**Kick-off: talking birds in a cage**

Our gift-shop customers want a cheap toy that answers back: two birds in a cage that chirp, flap their wings and repeat what they hear. We expect to sell about 200,000 a year. Cost comes before everything except safety.

**What it does**
- A sound sets it off. Each bird moves its beak, wings and tail on its own cue and lights up. Another light shows that the toy is listening.
- One control selects off, song or repeat. Off must disconnect the cells.
- It stands on a table or hangs from a rail up to 12 mm thick. When hung, it must be free to turn and tilt.

**Limits**
- At most 120 mm across, 210 mm high ready to hang, and 200 g with cells.
- The carton has 160 mm of height inside. Anything taller must be fitted by the buyer without tools.
- The hanging point holds a steady pull of 10 N.
- The cage's openings are no more than 12 mm wide. Small fingers will still get in, so thin parts that they can push must bend and not splinter.
- The supply is 4.5 V from ordinary AA cells (IEC LR6, up to 14.5 mm across and 50.5 mm long). The birds must still move when each cell is down to 1.1 V.
- It is for indoor use, ages three and up, to EN 71-1 and EN 62115. The cells are reached only with a tool, and any screw stays with its cover.

**Who makes it**
We mould and assemble toys, and buy in the electronic parts. Our moulds open along one line and take at most four side slides. Assembly is by hand at benches with soldering irons. Nobody there can adjust a mechanism, so it must work as it goes together.

The designer's answer:

### What the memo fixes

The 4.5 V supply means three AA cells, 69 g of the 200 g allowed. I estimate the whole toy at 175 g, or 1.7 N, so the 10 N pull is nearly six times its weight. That pull runs through every joint from the hanger down to the base.

The other hard case is small: a bird must move on 3.3 V, with no adjustment at the bench.

### Cells flat, birds above

| Choice | Taken | Alternative | Why it loses |
|---|---|---|---|
| Cells | flat, side by side in the base | standing | The box grows from 14.7 to about 56 mm high. The toy becomes 225 mm tall, over the 210 |
| Bird drive | a coil and magnet in each bird | motors below, with rods through the rocks | Two birds on separate cues need two motors or a cam set, and rods hooked up blind as the deck goes on |
| Cage | one moulding | wire bars and hoops | 24 bars on three hoops make 72 joints, or 14 million a year |

The battery box is 44.6 x 56 mm inside and sits 12.5 mm off centre, which leaves room beside it for a 27 mm speaker. The speaker faces down through 13 holes, and the feet hold the floor 8.5 mm off the table. The control board rests partly on the box's roof and partly on a post beside it.

### One rocker works the whole bird

Each bird is a pair of shells split along its seam. Inside, a rocker carries a 5 x 3 mm magnet on an arm of 6.5 mm. A fixed coil draws it in through 12°. Two pins on the rocker work forks that open the beak by 19° and lift the tail by 18°. A third pin presses a finger on each wing and raises it 20°.

- **Drive:** 680 turns and 40 ohm draw about 100 mA. I estimate 0.026 N at rest, so 0.026 N x 6.5 mm = 0.17 mN m. At 3.3 V about 70% is left, 0.12 mN m.
- **Load:** wings and tail weigh on the rocker with an estimated 0.07 to 0.1 mN m. The same weight brings it back, so there is no return spring to overcome.
- **Bearings:** 1.5 mm moulded pins run dry in 1.8 mm sockets.
- **Stops:** the edges of the tail's slot end the stroke both ways.

The coil stands still, so no lead crosses a moving joint. Four leads per bird go down through a hollow peg under the rump.

The pins that point up out of the open left shell are tapered, and the right shell's sockets are funnelled to find them. The shells are glued only in their four dowel holes, which keeps glue away from the pivots.

### A cage that a mould can open

Twenty bars would leave gaps of 13 mm. Twenty-four leave 10.5 mm at the widest place, and divide evenly among four slides. A core with 1° of taper forms the inner half of each bar and the slides form the outer half. They part on a slight ridge along the bar's flanks.

The cage's skirt has four windows that snap over barbs on the deck, with 0.7 mm of overlap. Once the top is in the base, the tub's wall stands only about 0.3 mm outside the skirt, so the skirt can't spring off again.

### Hanging ten newtons

The toy is 145 mm high to its cap and fits the carton. The hanger is packed loose. A fixed hook would exceed the carton, and one plugged straight into the cap could turn but not tilt. So a loop snaps into the cap and turns there, and the hook clips over the loop and tilts.

At 10 N:
- **Hook:** the 4 mm bow stands 12 mm off the line of pull. 120 N mm / 6.3 mm³ = 19 MPa. The curve adds a fifth and the direct pull 1 MPa, so about 24 MPa against some 33 for PP at yield.
- **Loop:** its bar sees 23 N mm / 1.14 mm³ = 20 MPa, even if its corners gave no help.
- **Loop in cap:** two barbs bear on 2 x 3 x 0.35 mm, about 5 MPa.
- **Cap:** two clips bear on 2 x 9 x 0.6 mm, about 1 MPa.
- **Cage on deck:** four barbs bear on 4 x 6.6 x 0.7 mm, about 0.5 MPa.

Three 2.3 x 8 screws join deck and base.

### Materials and processes

| Pieces | Material | Process | What it asks of the shape |
|---|---|---|---|
| Base, battery door, deck, cap | ABS | injection moulding | walls near 1.3 mm, about 1° of draft, hollow rocks |
| Bird shells, ladybird | ABS, lightly dyed | injection moulding | 1.1 to 1.2 mm walls that a lamp shows through |
| Upper beaks, eyes, pegs | ABS | injection moulding | parting through the middle |
| Cage, loop, hook, wings, tails, lower beaks | PP | injection moulding | snaps and thin parts that bend |
| Rocker | acetal | injection moulding, then hot staking | a straight rim to fold over the magnet |
| Bobbin | PA6 | injection moulding | holes for two solder pins |
| Cell contacts | DC01 steel, nickel plated | stamping | one thickness, 0.38 mm |
| Cell springs | spring steel, nickel plated | coiling | three active coils |
| Board | FR4 | etched, parts on top | 36 x 32 mm |

Both birds share the same moulds, run in two colours. Bought parts include the cells, speaker, microphone, slide switch, three 3 mm lamps, magnets, winding wire, coil pins, plugs and sockets, and screws.

### Current and leads

The peak is two coils at 100 mA, the speaker at 250 and three lamps at 12: 0.49 A. It passes a resettable fuse and the switch, whose off position cuts everything. Diodes block a reversed supply.

Leads end in three keyed plugs of 4, 5 and 10 ways, so none fits the wrong socket. The top's leads are long enough for it to lie beside the base while it is plugged in.

### At the bench, and later

1. Wind the coils and stake the magnets.
2. Lay each bird's works into its left shell, close it, then add eyes and wings.
3. Clip the cap into the cage. Fit the ladybird, birds and cage to the deck.
4. Fit contacts, speaker, microphone, switch and board into the base.
5. Plug in the top, lower it and drive three screws from below. Their posts are unevenly spaced, so the deck fits one way only.
6. Fit cells and door.

The buyer adds loop and hook. Afterwards only the cells need changing. The door's screw has a 6.8 mm neck, longer than its 5.2 mm thread and the 1.3 mm ear together, so it comes free of the base and stays in the door.

### Check against the memo

| Target | Verdict |
|---|---|
| 120 mm across, 210 high | met: 106 and 184 |
| 160 mm carton | met: 145 without the hanger, which the buyer snaps on by hand |
| 200 g with cells | estimated at 175; to be weighed |
| Table or 12 mm rail | met: three feet, and the hook's mouth is 14.6 mm |
| Turns and tilts | range met: all round, and 105° each way. Free tilting against the hook's grip isn't shown; that friction must be worked out |
| 10 N steady pull | to be tested: 24 MPa in the hook, the weakest piece, is below yield, but PP creeps under a lasting load. Creep in hook and loop must be worked out before release |
| Openings of 12 mm | met: 10.5 at the widest |
| Thin parts bend | to be tested: the tails and the small lower beaks are PP, as ABS can snap. 5 N at the tip gives 83 N mm / 3.9 mm³ = 21 MPa in a tail, and 34 N mm / 0.81 mm³ = 42 MPa in a lower beak's neck. The beak is then past PP's yield of 33 and may stay bent, but PP gives way without splintering. If it stays bent, its neck must be thicker |
| Largest AA cells, 14.5 x 50.5 mm | met: the box gives each 14.7 mm in width and height, and the springs take up the length |
| Moves at 1.1 V a cell | to be tested: 0.12 mN m against up to 0.1, before friction |
| Starts at a sound, chirps, repeats, lights | to be tested |
| One control; off disconnects the cells | met: one switch selects off, song or repeat, and off opens the supply |
| Tool for the cells, captive screw | met: the door has a cross-recess screw, kept by its 2.3 mm thread, which can't slip back through the ear's 1.9 mm hole |
| EN 71-1, EN 62115 | to be tested as a whole. Four glued dowels must keep each bird's magnet in when it is dropped or pulled, or the seam needs more |
| Four slides at most | met: the cage uses all four |
| No adjusting at the bench | to be tested on the first birds |
| Low cost at 200,000 a year | not costed: parts, moulds and labour must be priced before release |

The hook starts to yield near 14 N, so a hard tug will open it, and the toy could fall on a child. Pack and leaflet must therefore tell the buyer to hang it out of children's reach, and to stand it on a table for play. That doesn't close the hazard: the bow and the loop must also be thicker.

Weak spots:
- The margin on tired cells is thin. Friction must still be worked out, and the coil may need more pull.
- The magnet's staked rim ends 0.2 mm from the coil, and with all the play one way it may touch. The gap must grow, and the pull be worked out again.
- If the hook's grip on the loop wears, it no longer stands up by itself but still carries the toy.

design.py (build123d, millimetres) builds the pieces and their assembly, and ends with product, the parts list, where each made piece names the folder of its shop programs. Its other words: bodies: what moves as one, the first standing still; joins: how the copies of a body hold; joints: a tree, each at 0 in the pose drawn; holds_by: the pair that keeps a setting, or hand, or load; stops: copies that meet at the end of a range; loops: pins that close a linkage; followers: pushed along until they touch; springs: their two ends; cables: drawn only; order: each copy with the way it comes from, and how far; show: about six seconds of the product at work; set: formed after fitting; yearly: how many are made in a year; spec: the ratings, loads, sizes and flows of such a product; turn: leaves its place by turning; drives: what moves each axis. Part 1 of 2:

FILE: design.py
"""Sound-activated toy: two birds on rocks in a domed cage, which chirp, flap their wings and repeat what they hear."""

import math
from functools import cache

from build123d import *


DRAFT = 1
WALL = 1.3
PLAY = 0.2  # between moulded pieces
RUN = 0.3  # between moulded pieces that move
GLUE = 0.05  # gap of a glued seat
CORNER_R = 0.5  # inside corners of mouldings

# Base
BASE_R, FLOOR_Z, RIM_Z, RIM_ROUND = 53, 8.5, 31.5, 0.6
FLOOR_TOP = FLOOR_Z + WALL
COURSE_H, COURSE_STEP, COURSE_TAPER = 7.8, 0.45, 0.15
BRICKS, JOINT_W, JOINT_DEPTH = 20, 0.7, 0.35
FLOOR_R = BASE_R - 2 * COURSE_STEP - 3 * COURSE_TAPER
TUB_R_TOP, TUB_R_FLOOR = 51.5, 50.2
FEET, FOOT_ANGLE, FOOT_W, FOOT_ARC_H, FOOT_T, TOE_W = 3, -90, 33, 5.2, 2, 5
PORT_W, PORT_Z, PORT_X, SILL_Z = 4.2, 14, 50, 12
WELL_ANGLES, WELL_CIRCLE_R, WELL_D, WELL_TOP = (60, 180, 305), 43, 7.4, 22.5  # uneven, so that the deck fits one way only
SCREW_D, SCREW_L, SCREW_HOLE, PILOT_D, BOSS_D = 2.3, 8, 2.6, 1.8, 5

# Battery bay for three AA cells (IEC LR6: 14.5 x 50.5 at most)
CELL_D, CELL_L, CELL_NUB_D, CELL_NUB_H, CELL_PITCH = 14.3, 50.3, 5.1, 1.2, 14.7
CONTACT_T, CONTACT_W, CONTACT_H, CONTACT_R, LUG_W, LUG_H, LUG_HOLE = 0.38, 11, 13, 0.8, 3.2, 5.4, 1
LUG_BEND_R, LUG_CLEAR = 0.2, 0.1  # each lug is folded over the top of the battery box
DIMPLE_D, DIMPLE_H = 2.6, 0.8  # meets a plus pole's pip (1 high at least), or centres a spring
SPRING_D, SPRING_WIRE, SPRING_L, SPRING_FREE, SPRING_COILS = 5.5, 0.5, 4.2, 8, 3
BAY_X, BAY_W, BAY_H, BAY_DRAFT = -12.5, 44.6, 14.7, 0.6
BAY_L = CELL_L + SPRING_L + DIMPLE_H + 2 * CONTACT_T  # at the roof
BAY_Z = FLOOR_TOP + BAY_H
ROOF_Z = BAY_Z + WALL
CELL_Z = FLOOR_TOP + BAY_H / 2
SLOT_W, SLOT_H, SLOT_LIP, SLOT_LAP, SLOT_GRIP, DIVIDER_H = 0.6, 12, 0.95, 0.8, 0.1, 3
DOOR_W, DOOR_L = BAY_W + 2.4, BAY_L + 2.6
TAB_X, TAB_W, TAB_L, TAB_T = 13, 6, 2, 1.1
LATCH_W, LATCH_L, LATCH_H, LATCH_T, LATCH_BARB, LATCH_GAP, LATCH_SPLAY = 7, 5.6, 8.5, 1.3, 0.8, 0.6, 3
THUMB_W, THUMB_H, LATCH_TRAVEL = 10, 2, 1.3
NAIL_RECESS = 0.3
EAR_X, EAR_Y, EAR_D, EAR_BORE, EAR_SINK = 13.5, DOOR_L / 2 + 3.9, 6.8, 4.7, 2
EAR_H = EAR_SINK + WALL
# The door's screw is captive: its thread is driven once through the ear's hole, in which its neck then slides
DOOR_SCREW_L, DOOR_THREAD_L, DOOR_NECK_D, EAR_HOLE = 12, 5.2, 1.6, 1.9
DOOR_SCREW_Z = FLOOR_Z + EAR_SINK
DOOR_PILOT_Z, DOOR_PILOT_TOP = DOOR_SCREW_Z + DOOR_SCREW_L - DOOR_THREAD_L, DOOR_SCREW_Z + DOOR_SCREW_L + 0.7

# Speaker, microphone, switch and board
SPEAKER_AT, SPEAKER_D, SPEAKER_RIM, SPEAKER_H, SPEAKER_MAGNET_D = (29, -13), 27, 2.2, 6, 12
SPEAKER_SEAT_D, SPEAKER_Z, SPEAKER_RING_H = 27.3, FLOOR_TOP + 1, 3
GRILLE_D, GRILLE_RINGS = 1.5, ((4.5, 4, 45), (9, 8, 0))  # radius, holes, first angle
MIC_D, MIC_L, MIC_X, MIC_SEAT_D = 6, 2.7, 48.9, 6.2
MIC_STOP_L, MIC_STOP_PITCH, MIC_STOP_H = 3, 4.6, 6.5
SWITCH_AT, SWITCH_SIZE, SWITCH_STEP, SWITCH_PINS, SWITCH_PIN_L = (4, -38.5), (13, 4.4, 5), 2, (-4, 0, 2, 4), 3
SLIDER_SIZE, KNOB_W, KNOB_L = (6, 3.4, 2), 2, 4.5
SWITCH_BACK_W, SWITCH_BACK_T = 6, 1.6  # the deck's rib that backs the switch
SPEAKER_TAGS = ((1, 9.5), (4, 8.7))
BOARD_AT, BOARD_SIZE, BOARD_R, BOARD_T, BOARD_Z = (7, 3.5), (36, 32), 1, 1, ROOF_Z + 1
BOARD_SCREW_AT, BOARD_PEG_AT, BOARD_HOLE, BOARD_SCREW_D, BOARD_SCREW_L = (8.5, 12.5), (-15, -13), 2.2, 2, 5
BOARD_RESTS = ((1, -14), (-12, 14))
WIRE_D, SUPPLY_WIRE_D, COIL_WIRE_D = 0.6, 0.8, 0.1  # 32 and 28 AWG, and enamelled wire
# Keyed plugs of the JST SH pattern (1.0 pitch, 1 A, side entry) along the board's right edge, no two of one size
PLUGS = {"power": (5, -10.4), "sound": (4, -2.1), "top": (10, 8.7)}  # ways, place along the edge
PLUG_PITCH, SOCKET_L, SOCKET_H, SOCKET_X, PLUG_NOSE_L, PLUG_NOSE_H, PLUG_GRIP_L = 1, 4.25, 2.9, 17.2, 3, 1.8, 2
PLUG_PINCH = 0.03  # a plug is this much wider than its socket, which holds it by friction
SLACK_X, SLACK_Z = (20, 32, 43), (12.5, 23.5)  # folds of the top's leads in the tub
LAMP_D, LAMP_FLANGE_D, LAMP_FLANGE_H, LAMP_H, LEAD_L, LEAD_W, LEAD_PITCH = 3, 3.8, 1, 5.2, 4, 0.5, 2.5  # 3 mm LED

# Cage
BARS, BAR_W, BAR_R, CAGE_TAPER = 24, 2.5, 49.9, 1
BAR_NOSE_R, BAR_FLANK = 1.05, 57  # a round bar with a slight ridge on each side, where core and slides part
DOME_Z, DOME_R, CROWN_Z, CROWN_R, CROWN_T = 104.3, 27.8, 133.2, 19, 1.5
HOOP_H, HOOP_T, HOOP_TOPS = 3.1, 2.4, (RIM_Z + 3.1, 55.2, 104)
SKIRT_Z, SKIRT_T, WINDOWS, WINDOW_W, WINDOW_Z, WINDOW_H = 26.3, 1.1, 4, 7, 28.2, 2.4
COLLAR_R, COLLAR_Z = 14.5, 130.2

# Cap, loop and hook
CAP_ANGLE, CAP_R, CAP_FLANGE_H, CAP_DOME_R, CAP_TOP_R, CAP_H = -67, 18.3, 4, 14.5, 9.1, 11.6
CAP_WELL_R, CAP_WELL_DEPTH, CAP_HOLE_D, CAP_HOLE_X, CAP_HOLE_Z = 7.8, 9.4, 2.6, 9.2, 8.4
CLIP_W, CLIP_T, CLIP_BARB, CLIP_NOSE, CLIP_Z = 9, 0.95, 0.6, 1.9, COLLAR_Z - CROWN_Z - PLAY
SPIGOT_R, SPIGOT_T, SPIGOT_GAP = COLLAR_R - 0.05, 1.1, 2
STUD_D, STUD_L, STUD_BARB, STUD_SLIT, STUD_NOSE = 5, 4.6, 0.35, 2, 1.8
LOOP_FOOT_HALF, LOOP_ROOT_D, LOOP_ROOT_H = 2.9, 3.3, 7
HOOK_ANGLE, LOOP_W, LOOP_D, LOOP_FLAT, LOOP_TOP_Z = 42, 11.4, 2.3, 4.2, 149.4
LOOP_FOOT_Z = CROWN_Z + CAP_H - CAP_WELL_DEPTH
HOOK_D, HOOK_TIP_D, HOOK_TIP_L, HOOK_STEM, HOOK_SWING = 4, 3.2, 3.5, 9.2, 105
EYE_D, EYE_W, EYE_ROUND = 5.4, 4.2, 1.4
EYE_BACK = 4  # from the bar's middle to the eye's back, which carries the toy
# Laid level, the hook clips over two flats of the loop's bar; stood up, its gap faces the bar's full height, and it stays where it is put
EYE_GAP, EYE_GRIP, LOOP_FLATS = 1.6, 0.08, 1.75
HOOK_BENDS = ((5, 80), (9, -144), (16.5, -45), (10.5, -49), (8, 70))  # radius and angle of each arc

# Deck
DECK_R, DECK_SKIRT_Z, DECK_BARB = BAR_R - PLAY, WINDOW_Z + 0.1, 1
DECK_UNDER = RIM_Z - WALL
VENTS, VENT_D = ((28, -26.5), (-5, -23)), 1.8
LADYBIRD_AT, LADYBIRD_ANGLE, LADYBIRD_R, LADYBIRD_HEAD_X, LADYBIRD_HEAD_R = (10, -24.5), -5, 8.3, 7.2, 4
LADYBIRD_WALL, LADYBIRD_FLANGE, LADYBIRD_SEAM = 1.2, 1.5, 0.9
LADYBIRD_LAMP_Z = 1.2  # above the deck

# Perches: where the tip of the beak stands, the way the tail points, and the height of the bird's pad
HIGH_PERCH, LOW_PERCH = ((1.5, -21.3), 121, 59.2), ((11.4, -23.5), 68.5, 44.6)
PEG_COLLAR_H, FOOT_DROP = 1.3, 5
# Crags: perch, middle along the bird, depth below its pad, half length and width of the top, radii of the foot
CRAGS = (
    (HIGH_PERCH, 40.5, PEG_COLLAR_H, 11, 7.5, (20.5, 21, 20.5, 22, 19.5, 22, 21, 22, 21, 19, 20, 17, 18, 17, 20, 20)),
    (HIGH_PERCH, 25, FOOT_DROP + PLAY, 9.5, 5.5, (14, 14, 16, 19, 19, 22, 18, 20, 17, 18, 15, 16, 14, 15, 14, 14)),
    (LOW_PERCH, 40, PEG_COLLAR_H, 10, 7, (18, 18.5, 16, 17, 14, 15, 15, 17, 17, 17, 15, 16, 13, 15, 15, 16.5)),
    (LOW_PERCH, 22, FOOT_DROP + PLAY, 7.5, 5.5, (13, 13, 14, 14, 12, 13, 11, 11.5, 11.5, 14, 13, 16, 14, 16, 14, 13)),
)
CRAG_SLOPE = ((0, 0), (0.06, 0.14), (0.28, 0.33), (0.6, 0.56), (0.8, 0.76), (0.92, 0.98), (1, 1.3))  # share of the drop, share of the spread

# Bird: x from the tip of the beak to the tail, z from the underside of its pad, y = 0 the seam of the shells
SHELL_WALL, SHELL_SINK = 1.1, 0.25
BIRD_ROWS = (  # point on the breast line, point on the back line, half width
    ((11.5, 34.3), (13.5, 34.3), 0.7),
    ((8.9, 33.5), (16, 33.5), 3.2),
    ((6.6, 31.4), (18.1, 31.4), 5.3),
    ((5.5, 28), (19.4, 28.2), 6.5),
    ((6.2, 23.8), (20, 24.8), 6.4),
    ((7.6, 19.4), (21.6, 22.3), 6.6),
    ((8.1, 13.5), (24, 21), 7.8),
    ((10.6, 7.2), (26.3, 19.9), 8.4),
    ((16.5, 2.4), (28.8, 18.7), 8.3),
    ((24, 0.8), (31.8, 17.2), 7.6),
    ((31.5, 1), (35.3, 15.4), 6.5),
    ((37.5, 1.8), (39, 13.2), 5.1),
    ((41.6, 3.8), (42.2, 11.2), 3.4),
    ((43.6, 6), (43.8, 9.6), 1.5),
    ((44.1, 7.3), (44.1, 8.5), 0.3),
)
WING_ENDS, WING_ROUND = ((11, 13), (39.8, 9.2)), 0.4  # front and tip; between them the upper and the lower edge
WING_EDGES = (((12.7, 17.2), (17.3, 18.9), (24, 18.9), (31, 16.4), (37, 11.9)), ((12.7, 8.8), (17.3, 6.4), (24, 5.5), (31, 5.6), (37, 6.8)))
WING_AXIS, WING_AXIS_Y, WING_T, BIRD_HALF = ((8, 16.2), (43, 4.7)), 0.9, 1, 11
WING_RADII = ((0, 10.9), (14, 11.5), (35, 7.2))  # along the spindle's axis
PAD_X, PAD_H, PAD_HALF = (32.6, 42.2), 4.4, 4.1
LEG_ROWS = ((2, 23.4, 3.2, 2.2), (-1.2, 23.4, 1.9, 1.5), (-3.9, 22.9, 3, 2.1))  # z, x, half length, half width
FOOT_ROWS = ((-FOOT_DROP, 20.7, 5.4, 3), (-4.1, 20.7, 5.9, 3.4), (-3.2, 20.9, 4.9, 2.7), (-2.8, 21.2, 3, 1.7))
EYE_AT, EYE_BEAD_D, EYE_STEM_D, EYE_STEM_L, EYE_SEAT_Y, EYE_BEAD_H = (11.5, 29), 2.2, 1.4, 1.4, 6.1, 0.7
MOUTH_X, MOUTH_Z, MOUTH_HALF, MOUTH_RISE, CHIN_Z, BEAK_ROOT_L = (3, 8.4), 28.3, 2.4, 2.8, 23, 1.6
UPPER_BEAK_ROWS = ((0, 28.8, 0.6, 0.45), (2.4, 28.7, 1.7, 1.5), (5.3, MOUTH_Z, MOUTH_RISE, MOUTH_HALF))  # x, z, half height, half width
LOWER_BEAK_ROWS = ((1, 28.3, 1, 0.6), (3.1, 28.3, 1.9, 1.5), (5.3, 28.3, 2.5, 2.1))
BEAK_PIN_AT, BEAK_PIN_L = (8.5, 29.9), 4
DOWELS, DOWEL_D, DOWEL_L, DOWEL_BOSS_D = ((17.2, 28.4), (9.6, 19.2), (23.4, 19.5), (21.5, 2.8)), 1.2, 2, 3.1
DOWEL_TIP_D, LEAD_IN = 0.6, 0.3
PEG_X, PEG_NECK_D, PEG_FLANGE_D, PEG_COLLAR_D, PEG_D, PEG_BORE, PEG_L = 37.5, 4.8, 6, 8, 5, 2.8, 4
FOOT_PIN_X, FOOT_PIN_D, FOOT_PIN_L = 22.5, 2, 2.2  # sets the way a bird faces

# Works of a bird: the coil draws the magnet in, and the rocker opens the beak, lifts the wings and flicks the tail
BEAK_AT, ROCKER_AT, TAIL_AT = (9.2, 26.4), (24, 15), (40.8, 8.3)
STROKE, BEAK_ARM, TAIL_ARM = 12, 11.6, 11
PIVOT_D, SOCKET_D, HUB_D, PIVOT_BOSS_D, LEVER_T = 1.5, 1.8, 3, 3.6, 1.5
HUB_HALF, PIVOTS = 1.2, {BEAK_AT: (3.7, 3.9), ROCKER_AT: (5.8, 6), TAIL_AT: (2.5, 2.7)}  # ends of hub, pin and socket
FUNNEL = 0.45  # on the pins that point up from the open left shell, and on the right shell's sockets that find them
DRIVE_PIN_D, DRIVE_PIN_L, FORK_GAP, FORK_PRONG, FORK_PAST = 1.7, 2.6, 2, 0.9, 0.7
ARM_ROOT, ARM_NECK, MAGNET_GRIP, LIP_W, LIP_T = 2, 1, 0.06, 0.4, 0.3
MAGNET_D, MAGNET_H, MAGNET_ARM, MAGNET_ANGLE, MAGNET_LEAD, CUP_WALL, AIR_GAP = 5, 3, 6.5, -112, 0.8, 0.9, 0.5
COIL_D, COIL_L, COIL_FLANGE, COIL_CORE_D, COIL_BORE, WINDING_D = 9, 6, 0.8, 4.2, 2.6, 8.4
COIL_TURNS, COIL_OHMS = 680, 40
TAG_FROM, TAG_TO, TAG_W, TAG_T, START_SLOT = 4.3, 6.4, 5, 1.8, 1  # the bobbin's terminal block, which is also its key
COIL_PIN_D, COIL_PIN_L, COIL_PIN_PITCH, COIL_PIN_GRIP = 0.8, 4.5, 3, 0.01  # the pin's knurl, drawn plain, bites into the bobbin
RIB_T, CRADLE_Y = 1, 3.8
BIRD_LAMP_AT = (-2.4, -3, 8.5)  # in the breast, measured from the coil's face: far from the magnet
CHANNEL_X, CHANNEL_Y, CHANNEL_Z, CHANNEL_W = (25.5, 30.5), 4.3, 8.3, 1.2  # grips the four leads, two abreast
CHANNEL_DIP = 1.5  # behind the channel the leads drop, and pass under the tail's fork
BACK_SLOPE, WING_ALONG, WING_UP, WING_HINGE_Y = -27, 5.2, 2.2, 5.2  # the wings' hinges run along the back, measured from the rocker's pivot
WING_BAR_D, CLAW_R, CLAW_W, CLAW_GAP, JAW_W, WING_WINDOW_DROP = 1.5, 1.8, 5.6, 1, 1.5, 2.9
CLAW_RELIEF_L, CLAW_RELIEF_ANGLE = 1.6, 205  # a slot behind the claw's bore makes its jaws long enough to spring over the bar
FINGER_AT, FINGER_R, FINGER_T, FINGER_W, WING_PIN_L = (3.5, -1.45), 0.65, 0.95, 3.6, 5.8
BACK_SLOT_L, BACK_SLOT_UP, BACK_LIP = 7.5, 0.7, (2.4, 1.7)  # the slot in the back, which the wing's upper edge swings into, and its lip
TAIL_SLOPE, TAIL_RIDGE, TAIL_SLOT_HALF = -18, 2.8, 2
TAIL_SECTIONS = ((0, TAIL_RIDGE, 1.8), (4, TAIL_RIDGE, 1.8), (21, 1.1, 0.8))  # along, thickness at the ridge and at the edge
TAIL_OUTLINE = ((0, HUB_HALF), (2, HUB_HALF), (2.5, 1.7), (4, 1.8), (8.5, 3.3), (14, 5.1), (17.6, 4.8), (18.6, 2.2), (20.1, 0))  # along, half width

UP, DOWN = [0, 0, 1], [0, 0, -1]
LOW, HIGH = (Align.CENTER, Align.CENTER, Align.MIN), (Align.CENTER, Align.CENTER, Align.MAX)


def lean(height, angle=DRAFT):
    return height * math.tan(math.radians(angle))


def toward(at, length, angle):
    return (at[0] + length * math.cos(math.radians(angle)), at[1] + length * math.sin(math.radians(angle)))


def bearing(a, b):
    return math.degrees(math.atan2(b[1] - a[1], b[0] - a[0]))


def inset(points, by):
    """A closed outline, moved inward."""
    ring = [Vector(p) for p in points]
    turn = math.copysign(1, sum(a.cross(b).Z for a, b in zip(ring, ring[1:] + ring[:1])))
    ways = [(b - p).normalized() + (p - a).normalized() for a, p, b in zip(ring[-1:] + ring, ring, ring[1:] + ring[:1])]
    return [p + Vector(-w.Y, w.X).normalized() * by * turn for p, w in zip(ring, ways)]


def level(z):
    return Plane.XY.offset(z)


def side(y):
    """A plane beside a bird's seam, y to its left."""
    return Plane.XZ.offset(y)


# ---------------------------------------------------------------- base

WELL_SPOTS = [toward((0, 0), WELL_CIRCLE_R, angle) for angle in WELL_ANGLES]
EAR_AT = (BAY_X + EAR_X, EAR_Y)


def on_board(at):
    return (BOARD_AT[0] + at[0], BOARD_AT[1] + at[1])


def door_outline(grow):
    with BuildSketch() as outline:
        RectangleRounded(DOOR_W + 2 * grow, DOOR_L + 2 * grow, 1 + grow)
        with Locations((EAR_X, EAR_Y - EAR_D / 2)):
            SlotCenterToCenter(EAR_D, EAR_D + 2 * grow, rotation=90)
    return outline.sketch


def bay_block(grow):
    """The battery box, measured from its inside."""
    with BuildPart() as block:
        with BuildSketch(level(FLOOR_TOP)):
            with Locations((BAY_X, 0)):
                Rectangle(*(size + 2 * (grow + lean(BAY_H, BAY_DRAFT)) for size in (BAY_W, BAY_L)))
        extrude(amount=BAY_H + grow, taper=BAY_DRAFT)
    return block.part


def port_notch():
    """The microphone's port, open to the underside."""
    with BuildPart() as notch:
        with BuildSketch(Plane((PORT_X, 0, PORT_Z), x_dir=(0, 1, 0), z_dir=(1, 0, -lean(1)))):
            with BuildLine():
                half, drop = PORT_W / 2, PORT_Z - FLOOR_Z + 1
                Polyline((-half, 0), (-half - lean(drop), -drop), (half + lean(drop), -drop), (half, 0))
                ThreePointArc((half, 0), (0, half), (-half, 0))
            make_face()
        extrude(amount=5, dir=(1, 0, 0))
    return notch.part


def tab_windows():
    """Where the door's tabs pass over the floor."""
    with BuildPart() as windows:
        with Locations([(BAY_X + way * TAB_X, -DOOR_L / 2, FLOOR_TOP) for way in (-1, 1)]):
            Box(TAB_W + 2 * PLAY, 2 * (TAB_L + 1), TAB_T + 3 * PLAY, align=LOW)
    return windows.part


def make_foot():
    with BuildPart() as foot:
        with BuildSketch(Plane.XZ):
            top = FLOOR_Z + 0.5
            Polygon((FLOOR_R - FOOT_T + 2 * lean(FLOOR_Z), 0), (FLOOR_R - lean(FLOOR_Z), 0), (FLOOR_R, FLOOR_Z), (FLOOR_R - FOOT_T, FLOOR_Z), align=None)
        revolve(axis=Axis.Z)
        with BuildSketch(Plane.YZ):
            with BuildLine():
                heel = FLOOR_Z - FOOT_ARC_H
                ThreePointArc((-FOOT_W / 2, top), (0, heel), (FOOT_W / 2, top))
                Line((FOOT_W / 2, top), (-FOOT_W / 2, top))
            make_face()
            Trapezoid(TOE_W + 1.2, heel + 1, 82, rotation=180, align=(Align.CENTER, Align.MAX))
        extrude(amount=BASE_R, mode=Mode.INTERSECT)
    return foot.part


@cache
def make_base():
    courses = [(FLOOR_R + k * (COURSE_STEP + COURSE_TAPER), FLOOR_Z + k * COURSE_H) for k in range(3)]
    with BuildPart() as base:
        # tub: two courses of bricks under a plain band
        with BuildSketch(Plane.XZ) as wall:
            steps = [p for r, z in courses[:2] for p in ((r, z), (r + COURSE_TAPER, z + COURSE_H - COURSE_STEP))]
            Polygon((0, FLOOR_Z), *steps, courses[2], (BASE_R, RIM_Z), (TUB_R_TOP, RIM_Z), (TUB_R_FLOOR, FLOOR_TOP), (0, FLOOR_TOP), align=None)
            fillet(wall.vertices().group_by(Axis.Y)[-1].sort_by(Axis.X)[-1], RIM_ROUND)
            fillet([v for v in wall.vertices() if abs(v.X - TUB_R_FLOOR) < 0.01], CORNER_R)
        revolve(axis=Axis.Z)
        for k, (r, z) in enumerate(courses[:2]):
            with BuildSketch(level(z)):
                with PolarLocations(r + JOINT_W - JOINT_DEPTH + 0.05, BRICKS, k * 180 / BRICKS):
                    RegularPolygon(JOINT_W, 4)
            extrude(amount=COURSE_H - COURSE_STEP, taper=DRAFT / 2, mode=Mode.SUBTRACT)
        with PolarLocations(0, FEET, FOOT_ANGLE):
            add(make_foot())

        # battery box, with a rebate for the door and a boss for its screw
        with BuildSketch(level(FLOOR_TOP)):
            with Locations((BAY_X, 0)):
                add(door_outline(PLAY + WALL))
        extrude(amount=WALL)
        add(bay_block(WALL))
        with Locations((*EAR_AT, FLOOR_TOP)):
            Cylinder(EAR_D / 2 + PLAY + WALL, EAR_H, align=LOW)
            Cone(BOSS_D / 2 + PLAY, BOSS_D / 2, DOOR_PILOT_TOP + 1 - FLOOR_TOP, align=LOW)
        with BuildSketch(level(FLOOR_TOP)), Locations(EAR_AT):
            Rectangle(WALL, EAR_Y - BAY_L / 2, align=(Align.CENTER, Align.MAX))
        extrude(amount=DOOR_PILOT_TOP - FLOOR_TOP, taper=BAY_DRAFT)
        add(bay_block(0), mode=Mode.SUBTRACT)
        with BuildSketch(level(FLOOR_Z)):
            with Locations((BAY_X, 0)):
                add(door_outline(PLAY))
        extrude(amount=WALL, mode=Mode.SUBTRACT)
        with Locations((*EAR_AT, FLOOR_TOP)):
            Cylinder(EAR_D / 2 + PLAY, EAR_SINK, align=LOW, mode=Mode.SUBTRACT)
            Cone(SCREW_HOLE / 2 + lean(DOOR_PILOT_Z - FLOOR_TOP), SCREW_HOLE / 2, DOOR_PILOT_Z - LEAD_IN - FLOOR_TOP, align=LOW, mode=Mode.SUBTRACT)
            Cylinder(PILOT_D / 2, DOOR_PILOT_TOP - FLOOR_TOP, align=LOW, mode=Mode.SUBTRACT)
        with Locations((*EAR_AT, DOOR_PILOT_Z)):
            Cone(SCREW_HOLE / 2, PILOT_D / 2, LEAD_IN, align=HIGH, mode=Mode.SUBTRACT)
        add(tab_windows(), mode=Mode.SUBTRACT)
        # window for the latch, and the nail recess behind it, over which the floor keeps its wall
        with Locations((BAY_X, DOOR_L / 2 + PLAY, FLOOR_Z)):
            with Locations((0, LATCH_L, WALL)):
                Cylinder(LATCH_W / 2 + RIB_T, NAIL_RECESS, align=LOW)
            Box(LATCH_W + 2 * PLAY, LATCH_L, 2 * WALL, align=(Align.CENTER, Align.MIN, Align.MIN), mode=Mode.SUBTRACT)
            with Locations((0, LATCH_L, 0)):
                Box(THUMB_W + 2 * RUN, LATCH_TRAVEL + LATCH_T + PLAY, WALL + NAIL_RECESS, align=(Align.CENTER, Align.MAX, Align.MIN), mode=Mode.SUBTRACT)
                Cylinder(LATCH_W / 2, NAIL_RECESS, align=LOW, mode=Mode.SUBTRACT)

        # dividers between the cells, and slots for the contacts and their lugs
        with BuildSketch(level(BAY_Z)):
            with Locations((BAY_X, 0)), GridLocations(CELL_PITCH, 0, 2, 1):
                Rectangle(RIB_T, BAY_L - 12)
        extrude(amount=-DIVIDER_H)
        for end in (-1, 1):
            with BuildSketch(Plane((BAY_X, 0, BAY_Z), x_dir=(-end, 0, 0), z_dir=(0, 0, -1))):
                with Locations((0, BAY_L / 2 - SLOT_W - SLOT_LIP)):
                    Rectangle(BAY_W + 1, SLOT_W + SLOT_LIP + 0.7, align=(Align.CENTER, Align.MIN))
                for x, width in ((CELL_PITCH, CONTACT_W), (-CELL_PITCH / 2, CELL_PITCH + CONTACT_W)):
                    with Locations((x, BAY_L / 2 - SLOT_W)):
                        Rectangle(width - SLOT_GRIP, 2, align=(Align.CENTER, Align.MIN), mode=Mode.SUBTRACT)
                        Rectangle(width - 2 * SLOT_LAP, 3, mode=Mode.SUBTRACT)
            extrude(amount=SLOT_H, taper=BAY_DRAFT)
        with Locations([(BAY_X + way * x, way * (BAY_L / 2 - 0.45), BAY_Z) for way in (-1, 1) for x in (-CELL_PITCH, CELL_PITCH / 2)]):
            Box(LUG_W + 2 * PLAY, 0.9, WALL, align=LOW, mode=Mode.SUBTRACT)

        # wells for the screws that hold the deck
        with BuildSketch(level(FLOOR_TOP)):
            with Locations(WELL_SPOTS):
                Circle(WELL_D / 2 + WALL)
        extrude(amount=WELL_TOP + 1 - FLOOR_TOP, taper=DRAFT)
        with BuildSketch(level(FLOOR_Z)):
            with Locations(WELL_SPOTS):
                Circle(WELL_D / 2)
        extrude(amount=WELL_TOP - WALL - FLOOR_Z, taper=DRAFT, mode=Mode.SUBTRACT)
        with Locations([(*at, WELL_TOP) for at in WELL_SPOTS]):
            Cone(BOSS_D / 2 + PLAY / 2, BOSS_D / 2 + 0.6, 1, align=LOW, mode=Mode.SUBTRACT)
            Cylinder(SCREW_HOLE / 2, WALL, align=HIGH, mode=Mode.SUBTRACT)

        # speaker ring over the grille
        with Locations((*SPEAKER_AT, FLOOR_TOP)):
            Cylinder(SPEAKER_SEAT_D / 2 + WALL, SPEAKER_RING_H, align=LOW)
            Cylinder(SPEAKER_SEAT_D / 2 - RIB_T, SPEAKER_RING_H, align=LOW, mode=Mode.SUBTRACT)
            with Locations((0, 0, SPEAKER_Z - FLOOR_TOP)):
                Cylinder(SPEAKER_SEAT_D / 2, SPEAKER_RING_H, align=LOW, mode=Mode.SUBTRACT)
            Cylinder(GRILLE_D / 2, WALL, align=HIGH, mode=Mode.SUBTRACT)
            for radius, count, angle in GRILLE_RINGS:
                with PolarLocations(radius, count, angle):
                    Cylinder(GRILLE_D / 2, WALL, align=HIGH, mode=Mode.SUBTRACT)

        # sill of the port, and behind it the microphone's cradle and the two ribs that back it
        with Locations((MIC_X, 0, FLOOR_TOP)):
            Box(2, MIC_SEAT_D + 2 * RIB_T, SILL_Z - FLOOR_TOP, align=(Align.MIN, Align.CENTER, Align.MIN))
            Box(MIC_L, MIC_SEAT_D + 2 * RIB_T, 3, align=(Align.MAX, Align.CENTER, Align.MIN))
        with Locations(Plane.YZ.offset(MIC_X)), Locations((0, PORT_Z)):
            Cylinder(MIC_SEAT_D / 2, MIC_L, align=HIGH, mode=Mode.SUBTRACT)
        with BuildSketch(level(FLOOR_TOP)):
            with Locations((MIC_X - MIC_L, 0)), GridLocations(0, MIC_STOP_PITCH, 1, 2):
                Rectangle(MIC_STOP_L, WALL, align=(Align.MAX, Align.CENTER))
        extrude(amount=MIC_STOP_H, taper=BAY_DRAFT)
        add(port_notch(), mode=Mode.SUBTRACT)

        # frame for the slide switch
        with Locations((*SWITCH_AT, FLOOR_TOP)):
            Box(SWITCH_SIZE[0] + 2 * WALL, SWITCH_SIZE[1] + 2 * WALL, 3, align=LOW)
            Box(SWITCH_SIZE[0] + PLAY, SWITCH_SIZE[1] + PLAY, 3, align=LOW, mode=Mode.SUBTRACT)
            Box(KNOB_W + 2 * SWITCH_STEP + 3 * PLAY, KNOB_W + 3 * PLAY, WALL, align=HIGH, mode=Mode.SUBTRACT)

        # post, peg and two rests for the board
        with Locations((*on_board(BOARD_SCREW_AT), FLOOR_TOP)):
            Cone(BOARD_SCREW_D + lean(BOARD_Z - FLOOR_TOP, BAY_DRAFT), BOARD_SCREW_D, BOARD_Z - FLOOR_TOP, align=LOW)
        with Locations((*on_board(BOARD_SCREW_AT), BOARD_Z)):
            Cylinder(0.4 * BOARD_SCREW_D, BOARD_SCREW_L + 0.5, align=HIGH, mode=Mode.SUBTRACT)
        with Locations((*on_board(BOARD_PEG_AT), ROOF_Z)):
            Cylinder(BOARD_HOLE / 2 + 0.6, BOARD_Z - ROOF_Z, align=LOW)
            Cone((BOARD_HOLE - PLAY / 2) / 2, (BOARD_HOLE - 2 * PLAY) / 2, BOARD_Z - ROOF_Z + 2 * BOARD_T, align=LOW)
        with Locations([(*on_board(at), ROOF_Z) for at in BOARD_RESTS]):
            Box(5, RIB_T, BOARD_Z - ROOF_Z, align=LOW)
    return base.part


@cache
def make_door():
    edge, catch = DOOR_L / 2, WALL + PLAY
    with BuildPart() as door:
        extrude(door_outline(0), amount=WALL)
        # cup in the ear, which sinks the screw's head and keeps the screw
        with Locations((EAR_X, EAR_Y, WALL)):
            Cone(EAR_D / 2 - GLUE, EAR_D / 2 - 2 * GLUE, EAR_SINK, align=LOW)
        with Locations((EAR_X, EAR_Y)):
            Cylinder(EAR_BORE / 2, EAR_SINK, align=LOW, mode=Mode.SUBTRACT)
            Cylinder(EAR_HOLE / 2, EAR_H, align=LOW, mode=Mode.SUBTRACT)
        # tabs that reach over the floor
        for way in (-1, 1):
            with BuildSketch(Plane.YZ.offset(way * TAB_X)):
                Polygon((1.4 - edge, WALL), (1.2 - edge, catch + TAB_T), (0.4 - edge - TAB_L, catch + TAB_T), (-edge - TAB_L, catch + TAB_T - 0.4),
                        (-edge - TAB_L, catch + PLAY / 2), (-edge, catch), (-edge, WALL), align=None)
            extrude(amount=TAB_W / 2, both=True)
        # U-shaped latch, with a barb on its outer leg
        root, out = edge + LATCH_GAP, edge + LATCH_L
        splay, barb = lean(LATCH_H, LATCH_SPLAY), catch + NAIL_RECESS
        with BuildSketch(Plane.YZ):
            with BuildLine():
                left, right, top = root + splay, out - splay, LATCH_H - 2
                Polyline((left, top), (root, WALL), (edge - 1, WALL), (edge - 1, 0), (root + LATCH_T, 0), (left + LATCH_T, top))
                SagittaArc((left + LATCH_T, top), (right - LATCH_T, top), (right - left) / 2 - LATCH_T - 0.05)
                Polyline((right - LATCH_T, top), (out - LATCH_T, 0), (out, 0), (out, barb), (out + PLAY + LATCH_BARB, barb),
                         (out + PLAY + LATCH_BARB, barb + 0.3), (out - splay / 2, barb + 2.6), (right, top))
                SagittaArc((left, top), (right, top), (right - left) / 2 - 0.05)
            make_face()
        extrude(amount=LATCH_W / 2, both=True)
        with BuildSketch(level(-PLAY)):
            with Locations((0, edge + LATCH_L / 2)):
                Rectangle(LATCH_W + 0.1, 4 * LATCH_L)
        cheeks = extrude(amount=LATCH_H + 1, taper=DRAFT, mode=Mode.PRIVATE)
        with Locations((0, root - 0.1, WALL + PLAY)):
            above = Box(2 * LATCH_W, 2 * LATCH_L, LATCH_H, align=(Align.CENTER, Align.MIN, Align.MIN), mode=Mode.PRIVATE)
        add(above - cheeks, mode=Mode.SUBTRACT)
        # thumb tab, whose ends stop on the floor once the barb is free
        with Locations((0, out, -THUMB_H)):
            Box(THUMB_W, LATCH_T - GLUE, THUMB_H + WALL - PLAY, align=(Align.CENTER, Align.MAX, Align.MIN))
    return door.part


def dimple(z):
    return Pos(0, -BAY_H / 2, z) * Solid.make_cone(DIMPLE_D / 2 + DIMPLE_H, DIMPLE_D / 2, DIMPLE_H)


def contact(width, dimples, eyelet, folded):
    """A dimpled plate. Its lug goes through the roof of the battery box, and is then folded over the box's end wall."""
    root = WALL + LUG_CLEAR - LUG_BEND_R
    fold = Axis((0, root, -LUG_BEND_R), (1, 0, 0))
    allowance = math.pi / 2 * (LUG_BEND_R + CONTACT_T / 2)
    with BuildPart() as plate:
        with BuildSketch() as blank:
            RectangleRounded(width, CONTACT_H, CONTACT_R, align=(Align.CENTER, Align.MAX))
            with Locations((0, LUG_H)):
                RectangleRounded(LUG_W, 2 * LUG_H, CONTACT_R, align=(Align.CENTER, Align.MAX))
            fillet([v for v in blank.vertices() if abs(v.Y) < 0.01 and abs(v.X) < LUG_W], CONTACT_R / 2)
            if eyelet:
                with Locations((0, LUG_H - LUG_W / 2)):
                    Circle(LUG_HOLE / 2, mode=Mode.SUBTRACT)
        extrude(amount=CONTACT_T)
        with Locations([(x, 0) for x in dimples]):
            add(dimple(CONTACT_T))
            add(dimple(0), mode=Mode.SUBTRACT)
        if folded:
            tip = split(plate.part, Plane.XZ.offset(-root - allowance), Keep.BOTTOM, mode=Mode.PRIVATE)
            split(plate.part, Plane.XZ.offset(-root))
            revolve(plate.faces().sort_by(Axis.Y)[-1], Axis(fold.position, -fold.direction), 90)
            add(tip.translate((0, -allowance, 0)).rotate(fold, -90))
    return plate.part


@cache
def make_bridge_contact(folded=True):
    return contact(CELL_PITCH + CONTACT_W, (-CELL_PITCH / 2, CELL_PITCH / 2), False, folded)


@cache
def make_end_contact(folded=True):
    return contact(CONTACT_W, (0,), True, folded)


@cache
def make_cell_spring():
    with BuildPart() as spring:
        with BuildSketch():
            Circle(SPRING_D / 2)
            Circle(SPRING_D / 2 - SPRING_WIRE, mode=Mode.SUBTRACT)
        extrude(amount=SPRING_L)
    return spring.part


@cache
def make_board():
    with BuildPart() as board:
        with BuildSketch():
            RectangleRounded(*BOARD_SIZE, BOARD_R)
            with Locations(BOARD_SCREW_AT, BOARD_PEG_AT):
                Circle(BOARD_HOLE / 2, mode=Mode.SUBTRACT)
        extrude(amount=BOARD_T)
    return board.part


# ---------------------------------------------------------------- cage, cap and hook

def bar_radius(z):
    """The middle of the bars and the inside of the hoops, below the dome."""
    return BAR_R - lean(z - RIM_Z, CAGE_TAPER)


def bar_line(start, end):
    """A bar's middle line in the XZ plane, from height start up and over to radius end."""
    centre = toward((bar_radius(DOME_Z), DOME_Z), -DOME_R, CAGE_TAPER)
    with BuildLine(Plane.XZ) as line:
        Line((bar_radius(start), start), (bar_radius(DOME_Z), DOME_Z))
        CenterArc(centre, DOME_R, CAGE_TAPER, 90 - CAGE_TAPER)
        Line((centre[0], centre[1] + DOME_R), (end, centre[1] + DOME_R))
    return line.wire()


@cache
def make_cage():
    with BuildPart() as bar:
        path = bar_line(RIM_Z, CROWN_R - 1)
        with BuildSketch(Plane(path @ 0, x_dir=Vector(0, 1, 0).cross(path % 0), z_dir=path % 0)):
            with BuildLine():
                ridge, shoulder = (-GLUE, BAR_W / 2), BAR_NOSE_R * math.sin(math.radians(BAR_FLANK))
                rise = lean(BAR_W / 2 - shoulder, BAR_FLANK)
                for way in (-1, 1):
                    x = ridge[0] + way * rise
                    Line(ridge, (x, shoulder))
                    RadiusArc((x, shoulder), (x, -shoulder), way * BAR_NOSE_R)
                    Line((x, -shoulder), (ridge[0], -ridge[1]))
            make_face()
        sweep(path=path)
        split(bisect_by=level(RIM_Z + PLAY / 2))
    with BuildPart() as cage:
        with BuildSketch(Plane.XZ):
            for top in HOOP_TOPS:
                low = top - HOOP_H
                with BuildLine():
                    outer = bar_radius(low) + HOOP_T
                    Polyline((outer - 0.7, top), (bar_radius(top), top), (bar_radius(low), low), (outer - 0.7, low))
                    ThreePointArc((outer - 0.7, low), (outer, top - HOOP_H / 2), (outer - 0.7, top))
                make_face()
            Polygon((bar_radius(SKIRT_Z), SKIRT_Z), (BAR_R + SKIRT_T - 0.3, SKIRT_Z), (BAR_R + SKIRT_T, SKIRT_Z + 1),
                    (BAR_R + SKIRT_T, RIM_Z), (BAR_R, RIM_Z), align=None)
            # crown, with a collar for the cap's clips
            under = CROWN_Z - CROWN_T
            Polygon((COLLAR_R, COLLAR_Z), (COLLAR_R + SKIRT_T, COLLAR_Z), (COLLAR_R + WALL, under), (CROWN_R - WALL - 0.3, under),
                    (CROWN_R - WALL - 0.2, under - 1.5), (CROWN_R, under - 1.5), (CROWN_R, CROWN_Z), (COLLAR_R + 0.6, CROWN_Z),
                    (COLLAR_R + 0.1, CROWN_Z - 0.6), align=None)
        revolve(axis=Axis.Z)
        with PolarLocations(0, BARS):
            add(bar.part)
        with Locations((0, 0, WINDOW_Z)), PolarLocations(BAR_R, WINDOWS):
            Box(4, WINDOW_W, WINDOW_H, align=LOW, mode=Mode.SUBTRACT)
    return cage.part


@cache
def make_cap():
    floor = CAP_H - CAP_WELL_DEPTH
    socket = STUD_D / 2 + PLAY / 2
    with BuildPart() as cap:
        with BuildSketch(Plane.XZ) as section:
            with BuildLine():
                Line((CAP_R - WALL, 0), (CAP_R, 0))
                ThreePointArc((CAP_R, 0), (CAP_R - 0.7, CAP_FLANGE_H - 1.7), (CAP_R - 2.4, CAP_FLANGE_H))
                Line((CAP_R - 2.4, CAP_FLANGE_H), (CAP_DOME_R, CAP_FLANGE_H))
                SagittaArc((CAP_DOME_R, CAP_FLANGE_H), (CAP_TOP_R, CAP_H), -0.7)
                well = CAP_WELL_R - lean(CAP_WELL_DEPTH)
                Polyline((CAP_TOP_R, CAP_H), (CAP_WELL_R + 0.3, CAP_H), (CAP_WELL_R, CAP_H - 0.3), (well, floor), (socket + 0.5, floor),
                         (socket + 0.05, floor - 0.5), (socket, floor - STUD_L + PLAY), (socket + 1.1, floor - STUD_L + PLAY), (socket + 1.2, floor - WALL),
                         (well + 1.1, floor - WALL), (CAP_WELL_R + 1.1, CAP_H - 2.2), (CAP_WELL_R + 2, CAP_H - 2.6))
                SagittaArc((CAP_WELL_R + 2, CAP_H - 2.6), (CAP_DOME_R - 1, CAP_FLANGE_H - WALL), 0.4)
                Line((CAP_DOME_R - 1, CAP_FLANGE_H - WALL), (CAP_R - 2.7, CAP_FLANGE_H - WALL))
                SagittaArc((CAP_R - 2.7, CAP_FLANGE_H - WALL), (CAP_R - WALL, 0), 0.5)
            make_face()
            fillet([section.vertices().sort_by_distance(at)[0] for at in ((CAP_DOME_R, CAP_FLANGE_H), (socket + 1.2, floor - WALL))], CORNER_R)
        revolve(axis=Axis.Z)
        with Locations((0, 0, CAP_HOLE_Z)), PolarLocations(CAP_HOLE_X, 2):
            Cylinder(CAP_HOLE_D / 2, CAP_R, rotation=(0, 90, 0), align=LOW, mode=Mode.SUBTRACT)
        # spigot in the cage's collar, which takes the side loads off the clips
        with BuildPart():
            with BuildSketch(Plane.XZ):
                end, root = COLLAR_Z - CROWN_Z, CAP_FLANGE_H - 0.3
                Polygon((SPIGOT_R - SPIGOT_T - 0.1, root), (SPIGOT_R - SPIGOT_T + 0.1, end), (SPIGOT_R - 0.45, end), (SPIGOT_R - lean(-end), end + 0.6),
                        (SPIGOT_R + lean(root - 0.5), root - 0.5), align=None)
            revolve(axis=Axis.Z)
            with BuildSketch(level(end)):
                Rectangle(3 * CAP_R, CLIP_W + 2 * SPIGOT_GAP)
            extrude(amount=CAP_H, taper=DRAFT, mode=Mode.SUBTRACT)
        # two clips that catch under the cage's collar
        face, catch = COLLAR_R - PLAY / 2, CLIP_Z
        with BuildPart() as clip:
            with BuildSketch(Plane.XZ):
                Polygon((face - CLIP_T - 0.2, CAP_FLANGE_H), (face - CLIP_T, catch - CLIP_NOSE), (face - 0.3, catch - CLIP_NOSE),
                        (COLLAR_R + CLIP_BARB, catch - 0.3), (COLLAR_R + CLIP_BARB, catch), (face, catch), (face, 0), (face + 0.9, 0),
                        (face + 0.9, CAP_FLANGE_H - 1), (face - 0.4, CAP_FLANGE_H - 0.5), align=None)
            revolve(axis=Axis.Z)
            with BuildSketch(level(CAP_FLANGE_H + 1)):
                Rectangle(3 * CAP_R, CLIP_W)
            extrude(amount=-CAP_H - 2, taper=DRAFT, mode=Mode.INTERSECT)
    return cap.part


@cache
def make_loop():
    top, corner = LOOP_TOP_Z - LOOP_FOOT_Z, (LOOP_W - LOOP_FLAT) / 2
    with BuildPart() as loop:
        with BuildLine(Plane.XZ) as path:
            FilletPolyline((-LOOP_W / 2, WALL / 2), (-LOOP_W / 2, top), (LOOP_W / 2, top), (LOOP_W / 2, WALL / 2), radius=corner)
        with BuildSketch(level(WALL / 2)):
            with Locations((-LOOP_W / 2, 0)):
                Circle(LOOP_D / 2)
        sweep(path=path.wire())
        # flats that the hook's eye clips over
        with Locations((0, 0, top)), GridLocations(0, LOOP_FLATS + LOOP_D, 1, 2):
            Box(EYE_W + PLAY, LOOP_D, LOOP_D, mode=Mode.SUBTRACT)
        # flared roots, foot and split stud
        with Locations((0, 0, WALL)), GridLocations(LOOP_W, 0, 2, 1):
            Cone(LOOP_ROOT_D / 2, LOOP_D / 2 + GLUE, LOOP_ROOT_H, align=LOW)
        with BuildSketch(Plane.XZ):
            r, foot = STUD_D / 2, CAP_WELL_R - 2 * PLAY
            Polygon((0, WALL), (foot, WALL), (foot, 0), (r, 0), (r, -STUD_L), (r + PLAY / 2 + STUD_BARB, -STUD_L),
                    (r + PLAY / 2 + STUD_BARB, -STUD_L - 0.3), (r - 0.5, -STUD_L - STUD_NOSE), (0, -STUD_L - STUD_NOSE), align=None)
        revolve(axis=Axis.Z)
        with GridLocations(0, 2 * (LOOP_FOOT_HALF + CAP_WELL_R), 1, 2):
            Box(2 * CAP_WELL_R, 2 * CAP_WELL_R, 2 * WALL, mode=Mode.SUBTRACT)
        with Locations((0, 0, -PLAY)):
            Box(STUD_SLIT, 2 * STUD_D, 2 * STUD_L, align=HIGH, mode=Mode.SUBTRACT)
            with GridLocations(0, 2 * STUD_D - 2, 1, 2):
                Box(2 * STUD_D, STUD_D, 2 * STUD_L, align=HIGH, mode=Mode.SUBTRACT)
    return loop.part


def eye_opening():
    """The bore of the hook's eye, and its flared gap."""
    with BuildSketch() as opening:
        Circle((LOOP_D - EYE_GRIP) / 2)
        throat = [(0, EYE_GAP / 2), (LOOP_D / 2, EYE_GAP / 2), (EYE_D, EYE_GAP)]
        Polygon(*[(x, -y) for x, y in throat], *reversed(throat), align=None)
    return opening.sketch

@cache
def make_hook():
    with BuildPart() as hook:
        with BuildLine() as path:
            last = Line((0, EYE_D / 2 - 1), (0, HOOK_STEM))
            for radius, angle in HOOK_BENDS:
                last = JernArc(last @ 1, last % 1, radius, angle)
        line = Plane.XZ * path.wire()
        with BuildSketch(Plane(line @ 0, x_dir=(0, 1, 0), z_dir=line % 0)):
            Circle(HOOK_D / 2)
        sweep(path=line)
        # blunt tip
        way = line % 1
        tip = Plane(line @ 1, x_dir=way, z_dir=way.cross(Vector(0, 1, 0)))
        with BuildSketch(tip):
            with BuildLine():
                reach = HOOK_TIP_L
                Polyline((reach + HOOK_TIP_D / 2, 0), (0, 0), (0, HOOK_D / 2), (reach, HOOK_TIP_D / 2))
                RadiusArc((reach, HOOK_TIP_D / 2), (reach + HOOK_TIP_D / 2, 0), HOOK_TIP_D / 2)
            make_face()
        revolve(axis=Axis(line @ 1, way))
        # open eye that grips the loop, deep at its back like a crane's hook
        with BuildPart() as eye:
            with BuildSketch(Plane.YZ):
                with BuildLine():
                    CenterArc((0, 0), EYE_D / 2, -90, 180)
                    EllipticalCenterArc((0, 0), EYE_BACK, EYE_D / 2, start_angle=90, arc_size=180)
                make_face()
            extrude(amount=EYE_W / 2, both=True)
            fillet(eye.faces().filter_by(Axis.X).edges(), EYE_ROUND)
        with BuildSketch(Plane.YZ):
            add(eye_opening())
        extrude(amount=HOOK_D, both=True, mode=Mode.SUBTRACT)
    return hook.part


# ---------------------------------------------------------------- deck

def perch(where):
    (x, y), heading, z = where
    return Location((x, y, z), (0, 0, heading))


@cache
def crag(number, wall=0):
    """A rock: its flat top spreads to a fluted foot. With wall, the room under it."""
    where, middle, depth, length, width, radii = CRAGS[number]
    centre, heading, top = toward(where[0], middle, where[1]), where[1], where[2] - depth - wall
    angles = [k * 360 / len(radii) for k in range(len(radii))]
    crest = [(abs(math.cos(math.radians(a)) / length) ** 2.6 + abs(math.sin(math.radians(a)) / width) ** 2.6) ** (-1 / 2.6) for a in angles]
    bottom = RIM_Z - (WALL / 3 if not wall else WALL + 0.3)
    with BuildPart() as rock:
        for drop, spread in CRAG_SLOPE:
            outline = [toward(centre, r0 + (r1 - r0) * spread, heading + a) for a, r0, r1 in zip(angles, crest, radii)]
            with BuildSketch(level(top + (bottom - top) * drop)):
                with BuildLine():
                    Spline(inset(outline, wall * (0.4 + 0.5 * min(3 * spread, 1))), periodic=True)
                make_face()
        loft()
    return rock.part


LADYBIRD_PLACE = Location((*LADYBIRD_AT, RIM_Z), (0, 0, LADYBIRD_ANGLE))
LADYBIRD_DOMES = ((0, LADYBIRD_R, LADYBIRD_R), (-LADYBIRD_HEAD_X, LADYBIRD_HEAD_R, LADYBIRD_HEAD_R + 0.4))


def ladybird_outline(grow):
    with BuildSketch() as outline:
        for x, radius, _ in LADYBIRD_DOMES:
            with Locations((x, 0)):
                Circle(radius + grow)
    return outline.sketch


def ladybird_body(wall=0):
    """Back and head, domed from the underside of the flange. With wall, the room inside."""
    with BuildPart() as body:
        for x, radius, top in LADYBIRD_DOMES:
            with BuildSketch(Plane.XZ.shift_origin((x, 0, 0))):
                with BuildLine():
                    r, base = radius - wall, -WALL - RIB_T
                    Polyline((0, top - wall), (0, base), (r + lean(top - radius - base), base), (r, top - radius))
                    RadiusArc((r, top - radius), (0, top - wall), -r)
                make_face()
            revolve(axis=Axis((x, 0, 0), (0, 0, 1)))
    return body.part


@cache
def make_ladybird():
    with BuildPart() as ladybird:
        add(ladybird_body())
        # seam between the wing cases
        with BuildSketch(Plane.XZ):
            with Locations((1 - LADYBIRD_HEAD_X, 1)):
                Rectangle(2 * LADYBIRD_R, LADYBIRD_R, align=Align.MIN)
            Circle(LADYBIRD_R - 0.3, mode=Mode.SUBTRACT)
        extrude(amount=LADYBIRD_SEAM / 2, both=True, mode=Mode.SUBTRACT)
        # flange under the deck, and a socket for the lamp
        with BuildSketch(level(-WALL)):
            add(ladybird_outline(LADYBIRD_FLANGE))
        extrude(amount=-RIB_T)
        add(ladybird_body(LADYBIRD_WALL), mode=Mode.SUBTRACT)
        mouth = LADYBIRD_LAMP_Z + LAMP_FLANGE_H
        with Locations((0, 0, mouth)):
            Cone(LAMP_D / 2 + RIB_T + GLUE, LAMP_D / 2 + RIB_T + PLAY, LADYBIRD_R - mouth - 1, align=LOW)
            Cylinder((LAMP_D + PLAY) / 2, LADYBIRD_R - LADYBIRD_WALL - mouth - 0.1, align=LOW, mode=Mode.SUBTRACT)
    return ladybird.part


PEG_SPOTS = [(*toward(where[0], PEG_X, where[1]), where[2] - PEG_COLLAR_H) for where in (HIGH_PERCH, LOW_PERCH)]


@cache
def make_deck():
    with BuildPart() as deck:
        with BuildSketch(Plane.XZ) as plate:
            Polygon((0, RIM_Z), (DECK_R - 0.4, RIM_Z), (DECK_R - 0.05, RIM_Z - 0.4), (DECK_R, DECK_SKIRT_Z), (DECK_R - WALL + 0.1, DECK_SKIRT_Z),
                    (DECK_R - WALL, DECK_UNDER), (0, DECK_UNDER), align=None)
            fillet(plate.vertices().sort_by_distance((DECK_R - WALL, DECK_UNDER))[0], CORNER_R)
        revolve(axis=Axis.Z)
        # barbs for the windows of the cage's skirt
        for k in range(WINDOWS):
            with BuildSketch(Plane.XZ.rotated((0, 0, k * 360 / WINDOWS))):
                Polygon((DECK_R - 0.5, DECK_SKIRT_Z), (DECK_R + DECK_BARB, DECK_SKIRT_Z), (DECK_R + DECK_BARB, DECK_SKIRT_Z + 0.5),
                        (DECK_R - 0.5, DECK_SKIRT_Z + WINDOW_H + 0.3), align=None)
            extrude(amount=WINDOW_W / 2 - PLAY, both=True)
        for k in range(len(CRAGS)):
            add(crag(k))
        for k in range(len(CRAGS)):
            add(crag(k, WALL), mode=Mode.SUBTRACT)
        # sockets for the birds' pegs and foot pins
        with Locations(PEG_SPOTS):
            Cylinder((PEG_D + PLAY) / 2 + RIB_T, PEG_L, align=HIGH)
            Cylinder((PEG_D + PLAY) / 2, PEG_L, align=HIGH, mode=Mode.SUBTRACT)
        with Locations([(*toward(at, FOOT_PIN_X, heading), z - FOOT_DROP) for at, heading, z in (HIGH_PERCH, LOW_PERCH)]):
            Cylinder((FOOT_PIN_D + RUN) / 2, FOOT_PIN_L, align=HIGH, mode=Mode.SUBTRACT)
        # bead round the ladybird, and the sound holes
        with BuildSketch(Plane(LADYBIRD_PLACE)):
            add(ladybird_outline(1.2))
        extrude(amount=0.7)
        with BuildSketch(Plane(LADYBIRD_PLACE)):
            add(ladybird_outline(PLAY / 2))
        extrude(amount=2 * WALL, both=True, mode=Mode.SUBTRACT)
        with Locations([(*at, RIM_Z) for at in VENTS]):
            Cylinder(VENT_D / 2, WALL, align=HIGH, mode=Mode.SUBTRACT)
        # U-shaped rib that stands on both ends of the switch
        with BuildSketch(level(DECK_UNDER)), Locations(SWITCH_AT):
            with Locations((0, SWITCH_SIZE[1] / 2)):
                Rectangle(SWITCH_SIZE[0], SWITCH_BACK_W, align=(Align.CENTER, Align.MAX))
                Rectangle(SWITCH_SIZE[0] - 2 * SWITCH_BACK_T, SWITCH_BACK_W - SWITCH_BACK_T, align=(Align.CENTER, Align.MAX), mode=Mode.SUBTRACT)
        extrude(amount=FLOOR_TOP + SWITCH_SIZE[2] + PLAY / 2 - DECK_UNDER, taper=BAY_DRAFT)
        # posts for the screws
        with Locations([(*at, WELL_TOP) for at in WELL_SPOTS]):
            Cone(BOSS_D / 2, BOSS_D / 2 + lean(DECK_UNDER - WELL_TOP), DECK_UNDER - WELL_TOP, align=LOW)
            Cylinder(PILOT_D / 2, DECK_UNDER - WELL_TOP, align=LOW, mode=Mode.SUBTRACT)
            Cone(SCREW_D / 2, PILOT_D / 2, 0.4, align=LOW, mode=Mode.SUBTRACT)
    return deck.part


# ---------------------------------------------------------------- bird

BEAK_DRIVE = toward(ROCKER_AT, BEAK_ARM, bearing(ROCKER_AT, BEAK_AT) + STROKE / 2)
TAIL_DRIVE = toward(ROCKER_AT, TAIL_ARM, bearing(ROCKER_AT, TAIL_AT) + STROKE / 2)
BEAK_SWING = 2 * (bearing(BEAK_AT, ROCKER_AT) - bearing(BEAK_AT, BEAK_DRIVE))
TAIL_SWING = 2 * (bearing(TAIL_AT, ROCKER_AT) - bearing(TAIL_AT, TAIL_DRIVE))
WING_AT = toward(toward(ROCKER_AT, WING_ALONG, BACK_SLOPE), WING_UP, BACK_SLOPE + 90)
WING_PIN_UP = WING_UP + FINGER_AT[1] + FINGER_R + DRIVE_PIN_D / 2
WING_DRIVE = toward(WING_AT, WING_PIN_UP - WING_UP, BACK_SLOPE + 90)
WING_PUSH = WING_ALONG * math.sin(math.radians(STROKE)) + WING_PIN_UP * (1 - math.cos(math.radians(STROKE)))
WING_SWING = math.degrees(math.asin((WING_PUSH - FINGER_AT[1]) / math.hypot(*FINGER_AT))) + bearing((0, 0), FINGER_AT)


def facing(at, angle, y=0):
    """A plane across the bird through at, whose normal lies along the seam at angle."""
    way = toward((0, 0), 1, angle)
    return Plane((at[0], y, at[1]), x_dir=(0, 1, 0), z_dir=(way[0], 0, way[1]))


# Both lie square to the magnet's path: the magnet's face at rest, and the coil's face beyond the end of the stroke
MAGNET_FACE = facing(toward(ROCKER_AT, MAGNET_ARM, MAGNET_ANGLE), MAGNET_ANGLE - 90).offset(MAGNET_LEAD)
COIL_FACE = facing(toward(ROCKER_AT, MAGNET_ARM, MAGNET_ANGLE - STROKE), MAGNET_ANGLE - STROKE - 90).offset(MAGNET_LEAD + AIR_GAP)
LAMP_FACE = Plane(COIL_FACE.from_local_coords(BIRD_LAMP_AT), x_dir=COIL_FACE.z_dir, z_dir=COIL_FACE.y_dir)
COIL_PINS = [(-(TAG_FROM + TAG_TO) / 2, hand * COIL_PIN_PITCH / 2, COIL_FLANGE) for hand in (1, -1)]  # start and finish
WING_HINGE = facing(WING_AT, BACK_SLOPE, -WING_HINGE_Y)
RIB_ROOT = Plane((0, -BIRD_HALF, 0), x_dir=(1, 0, 0), z_dir=(0, 1, 0))


@cache
def bird_body(wall=0):
    """Head and trunk, lofted through ellipses that fan round from the crown to the rump. With wall, the room inside."""
    count = len(BIRD_ROWS)
    outline = inset([row[0] for row in BIRD_ROWS] + [row[1] for row in reversed(BIRD_ROWS)], wall)
    with BuildPart() as body:
        for k, (breast, back, half) in enumerate(BIRD_ROWS):
            a, b = outline[k], outline[2 * count - 1 - k]
            width = (half + SHELL_SINK) * ((b - a).length / math.dist(breast, back)) ** 1.05
            across, middle = (b - a).normalized(), (a + b) / 2
            with BuildSketch(Plane((middle.X, SHELL_SINK, middle.Y), x_dir=(across.X, 0, across.Y), z_dir=(across.Y, 0, -across.X))):
                with BuildLine():
                    arc = EllipticalCenterArc((0, 0), (b - a).length / 2, width, start_angle=0, arc_size=180)
                    Line(arc @ 1, arc @ 0)
                make_face()
        loft()
    return body.part


def oval_loft(rows):
    with BuildPart() as solid:
        for z, x, length, width in rows:
            with BuildSketch(level(z)):
                with Locations((x, SHELL_SINK)):
                    Ellipse(length, width + SHELL_SINK)
        loft()
    return solid.part


@cache
def bird_skin():
    with BuildPart() as skin:
        add(bird_body())
        with BuildSketch(side(-1)):
            with Locations((PAD_X[0], 0)):
                Rectangle(PAD_X[1] - PAD_X[0], PAD_H, align=Align.MIN)
        extrude(amount=PAD_HALF + 1, taper=DRAFT)
        add(oval_loft(LEG_ROWS))
        add(oval_loft(FOOT_ROWS))
        with Locations((FOOT_PIN_X, 0, -FOOT_DROP)):
            Cylinder(FOOT_PIN_D / 2, FOOT_PIN_L, align=HIGH)
        split(bisect_by=Plane.XZ)
    return skin.part
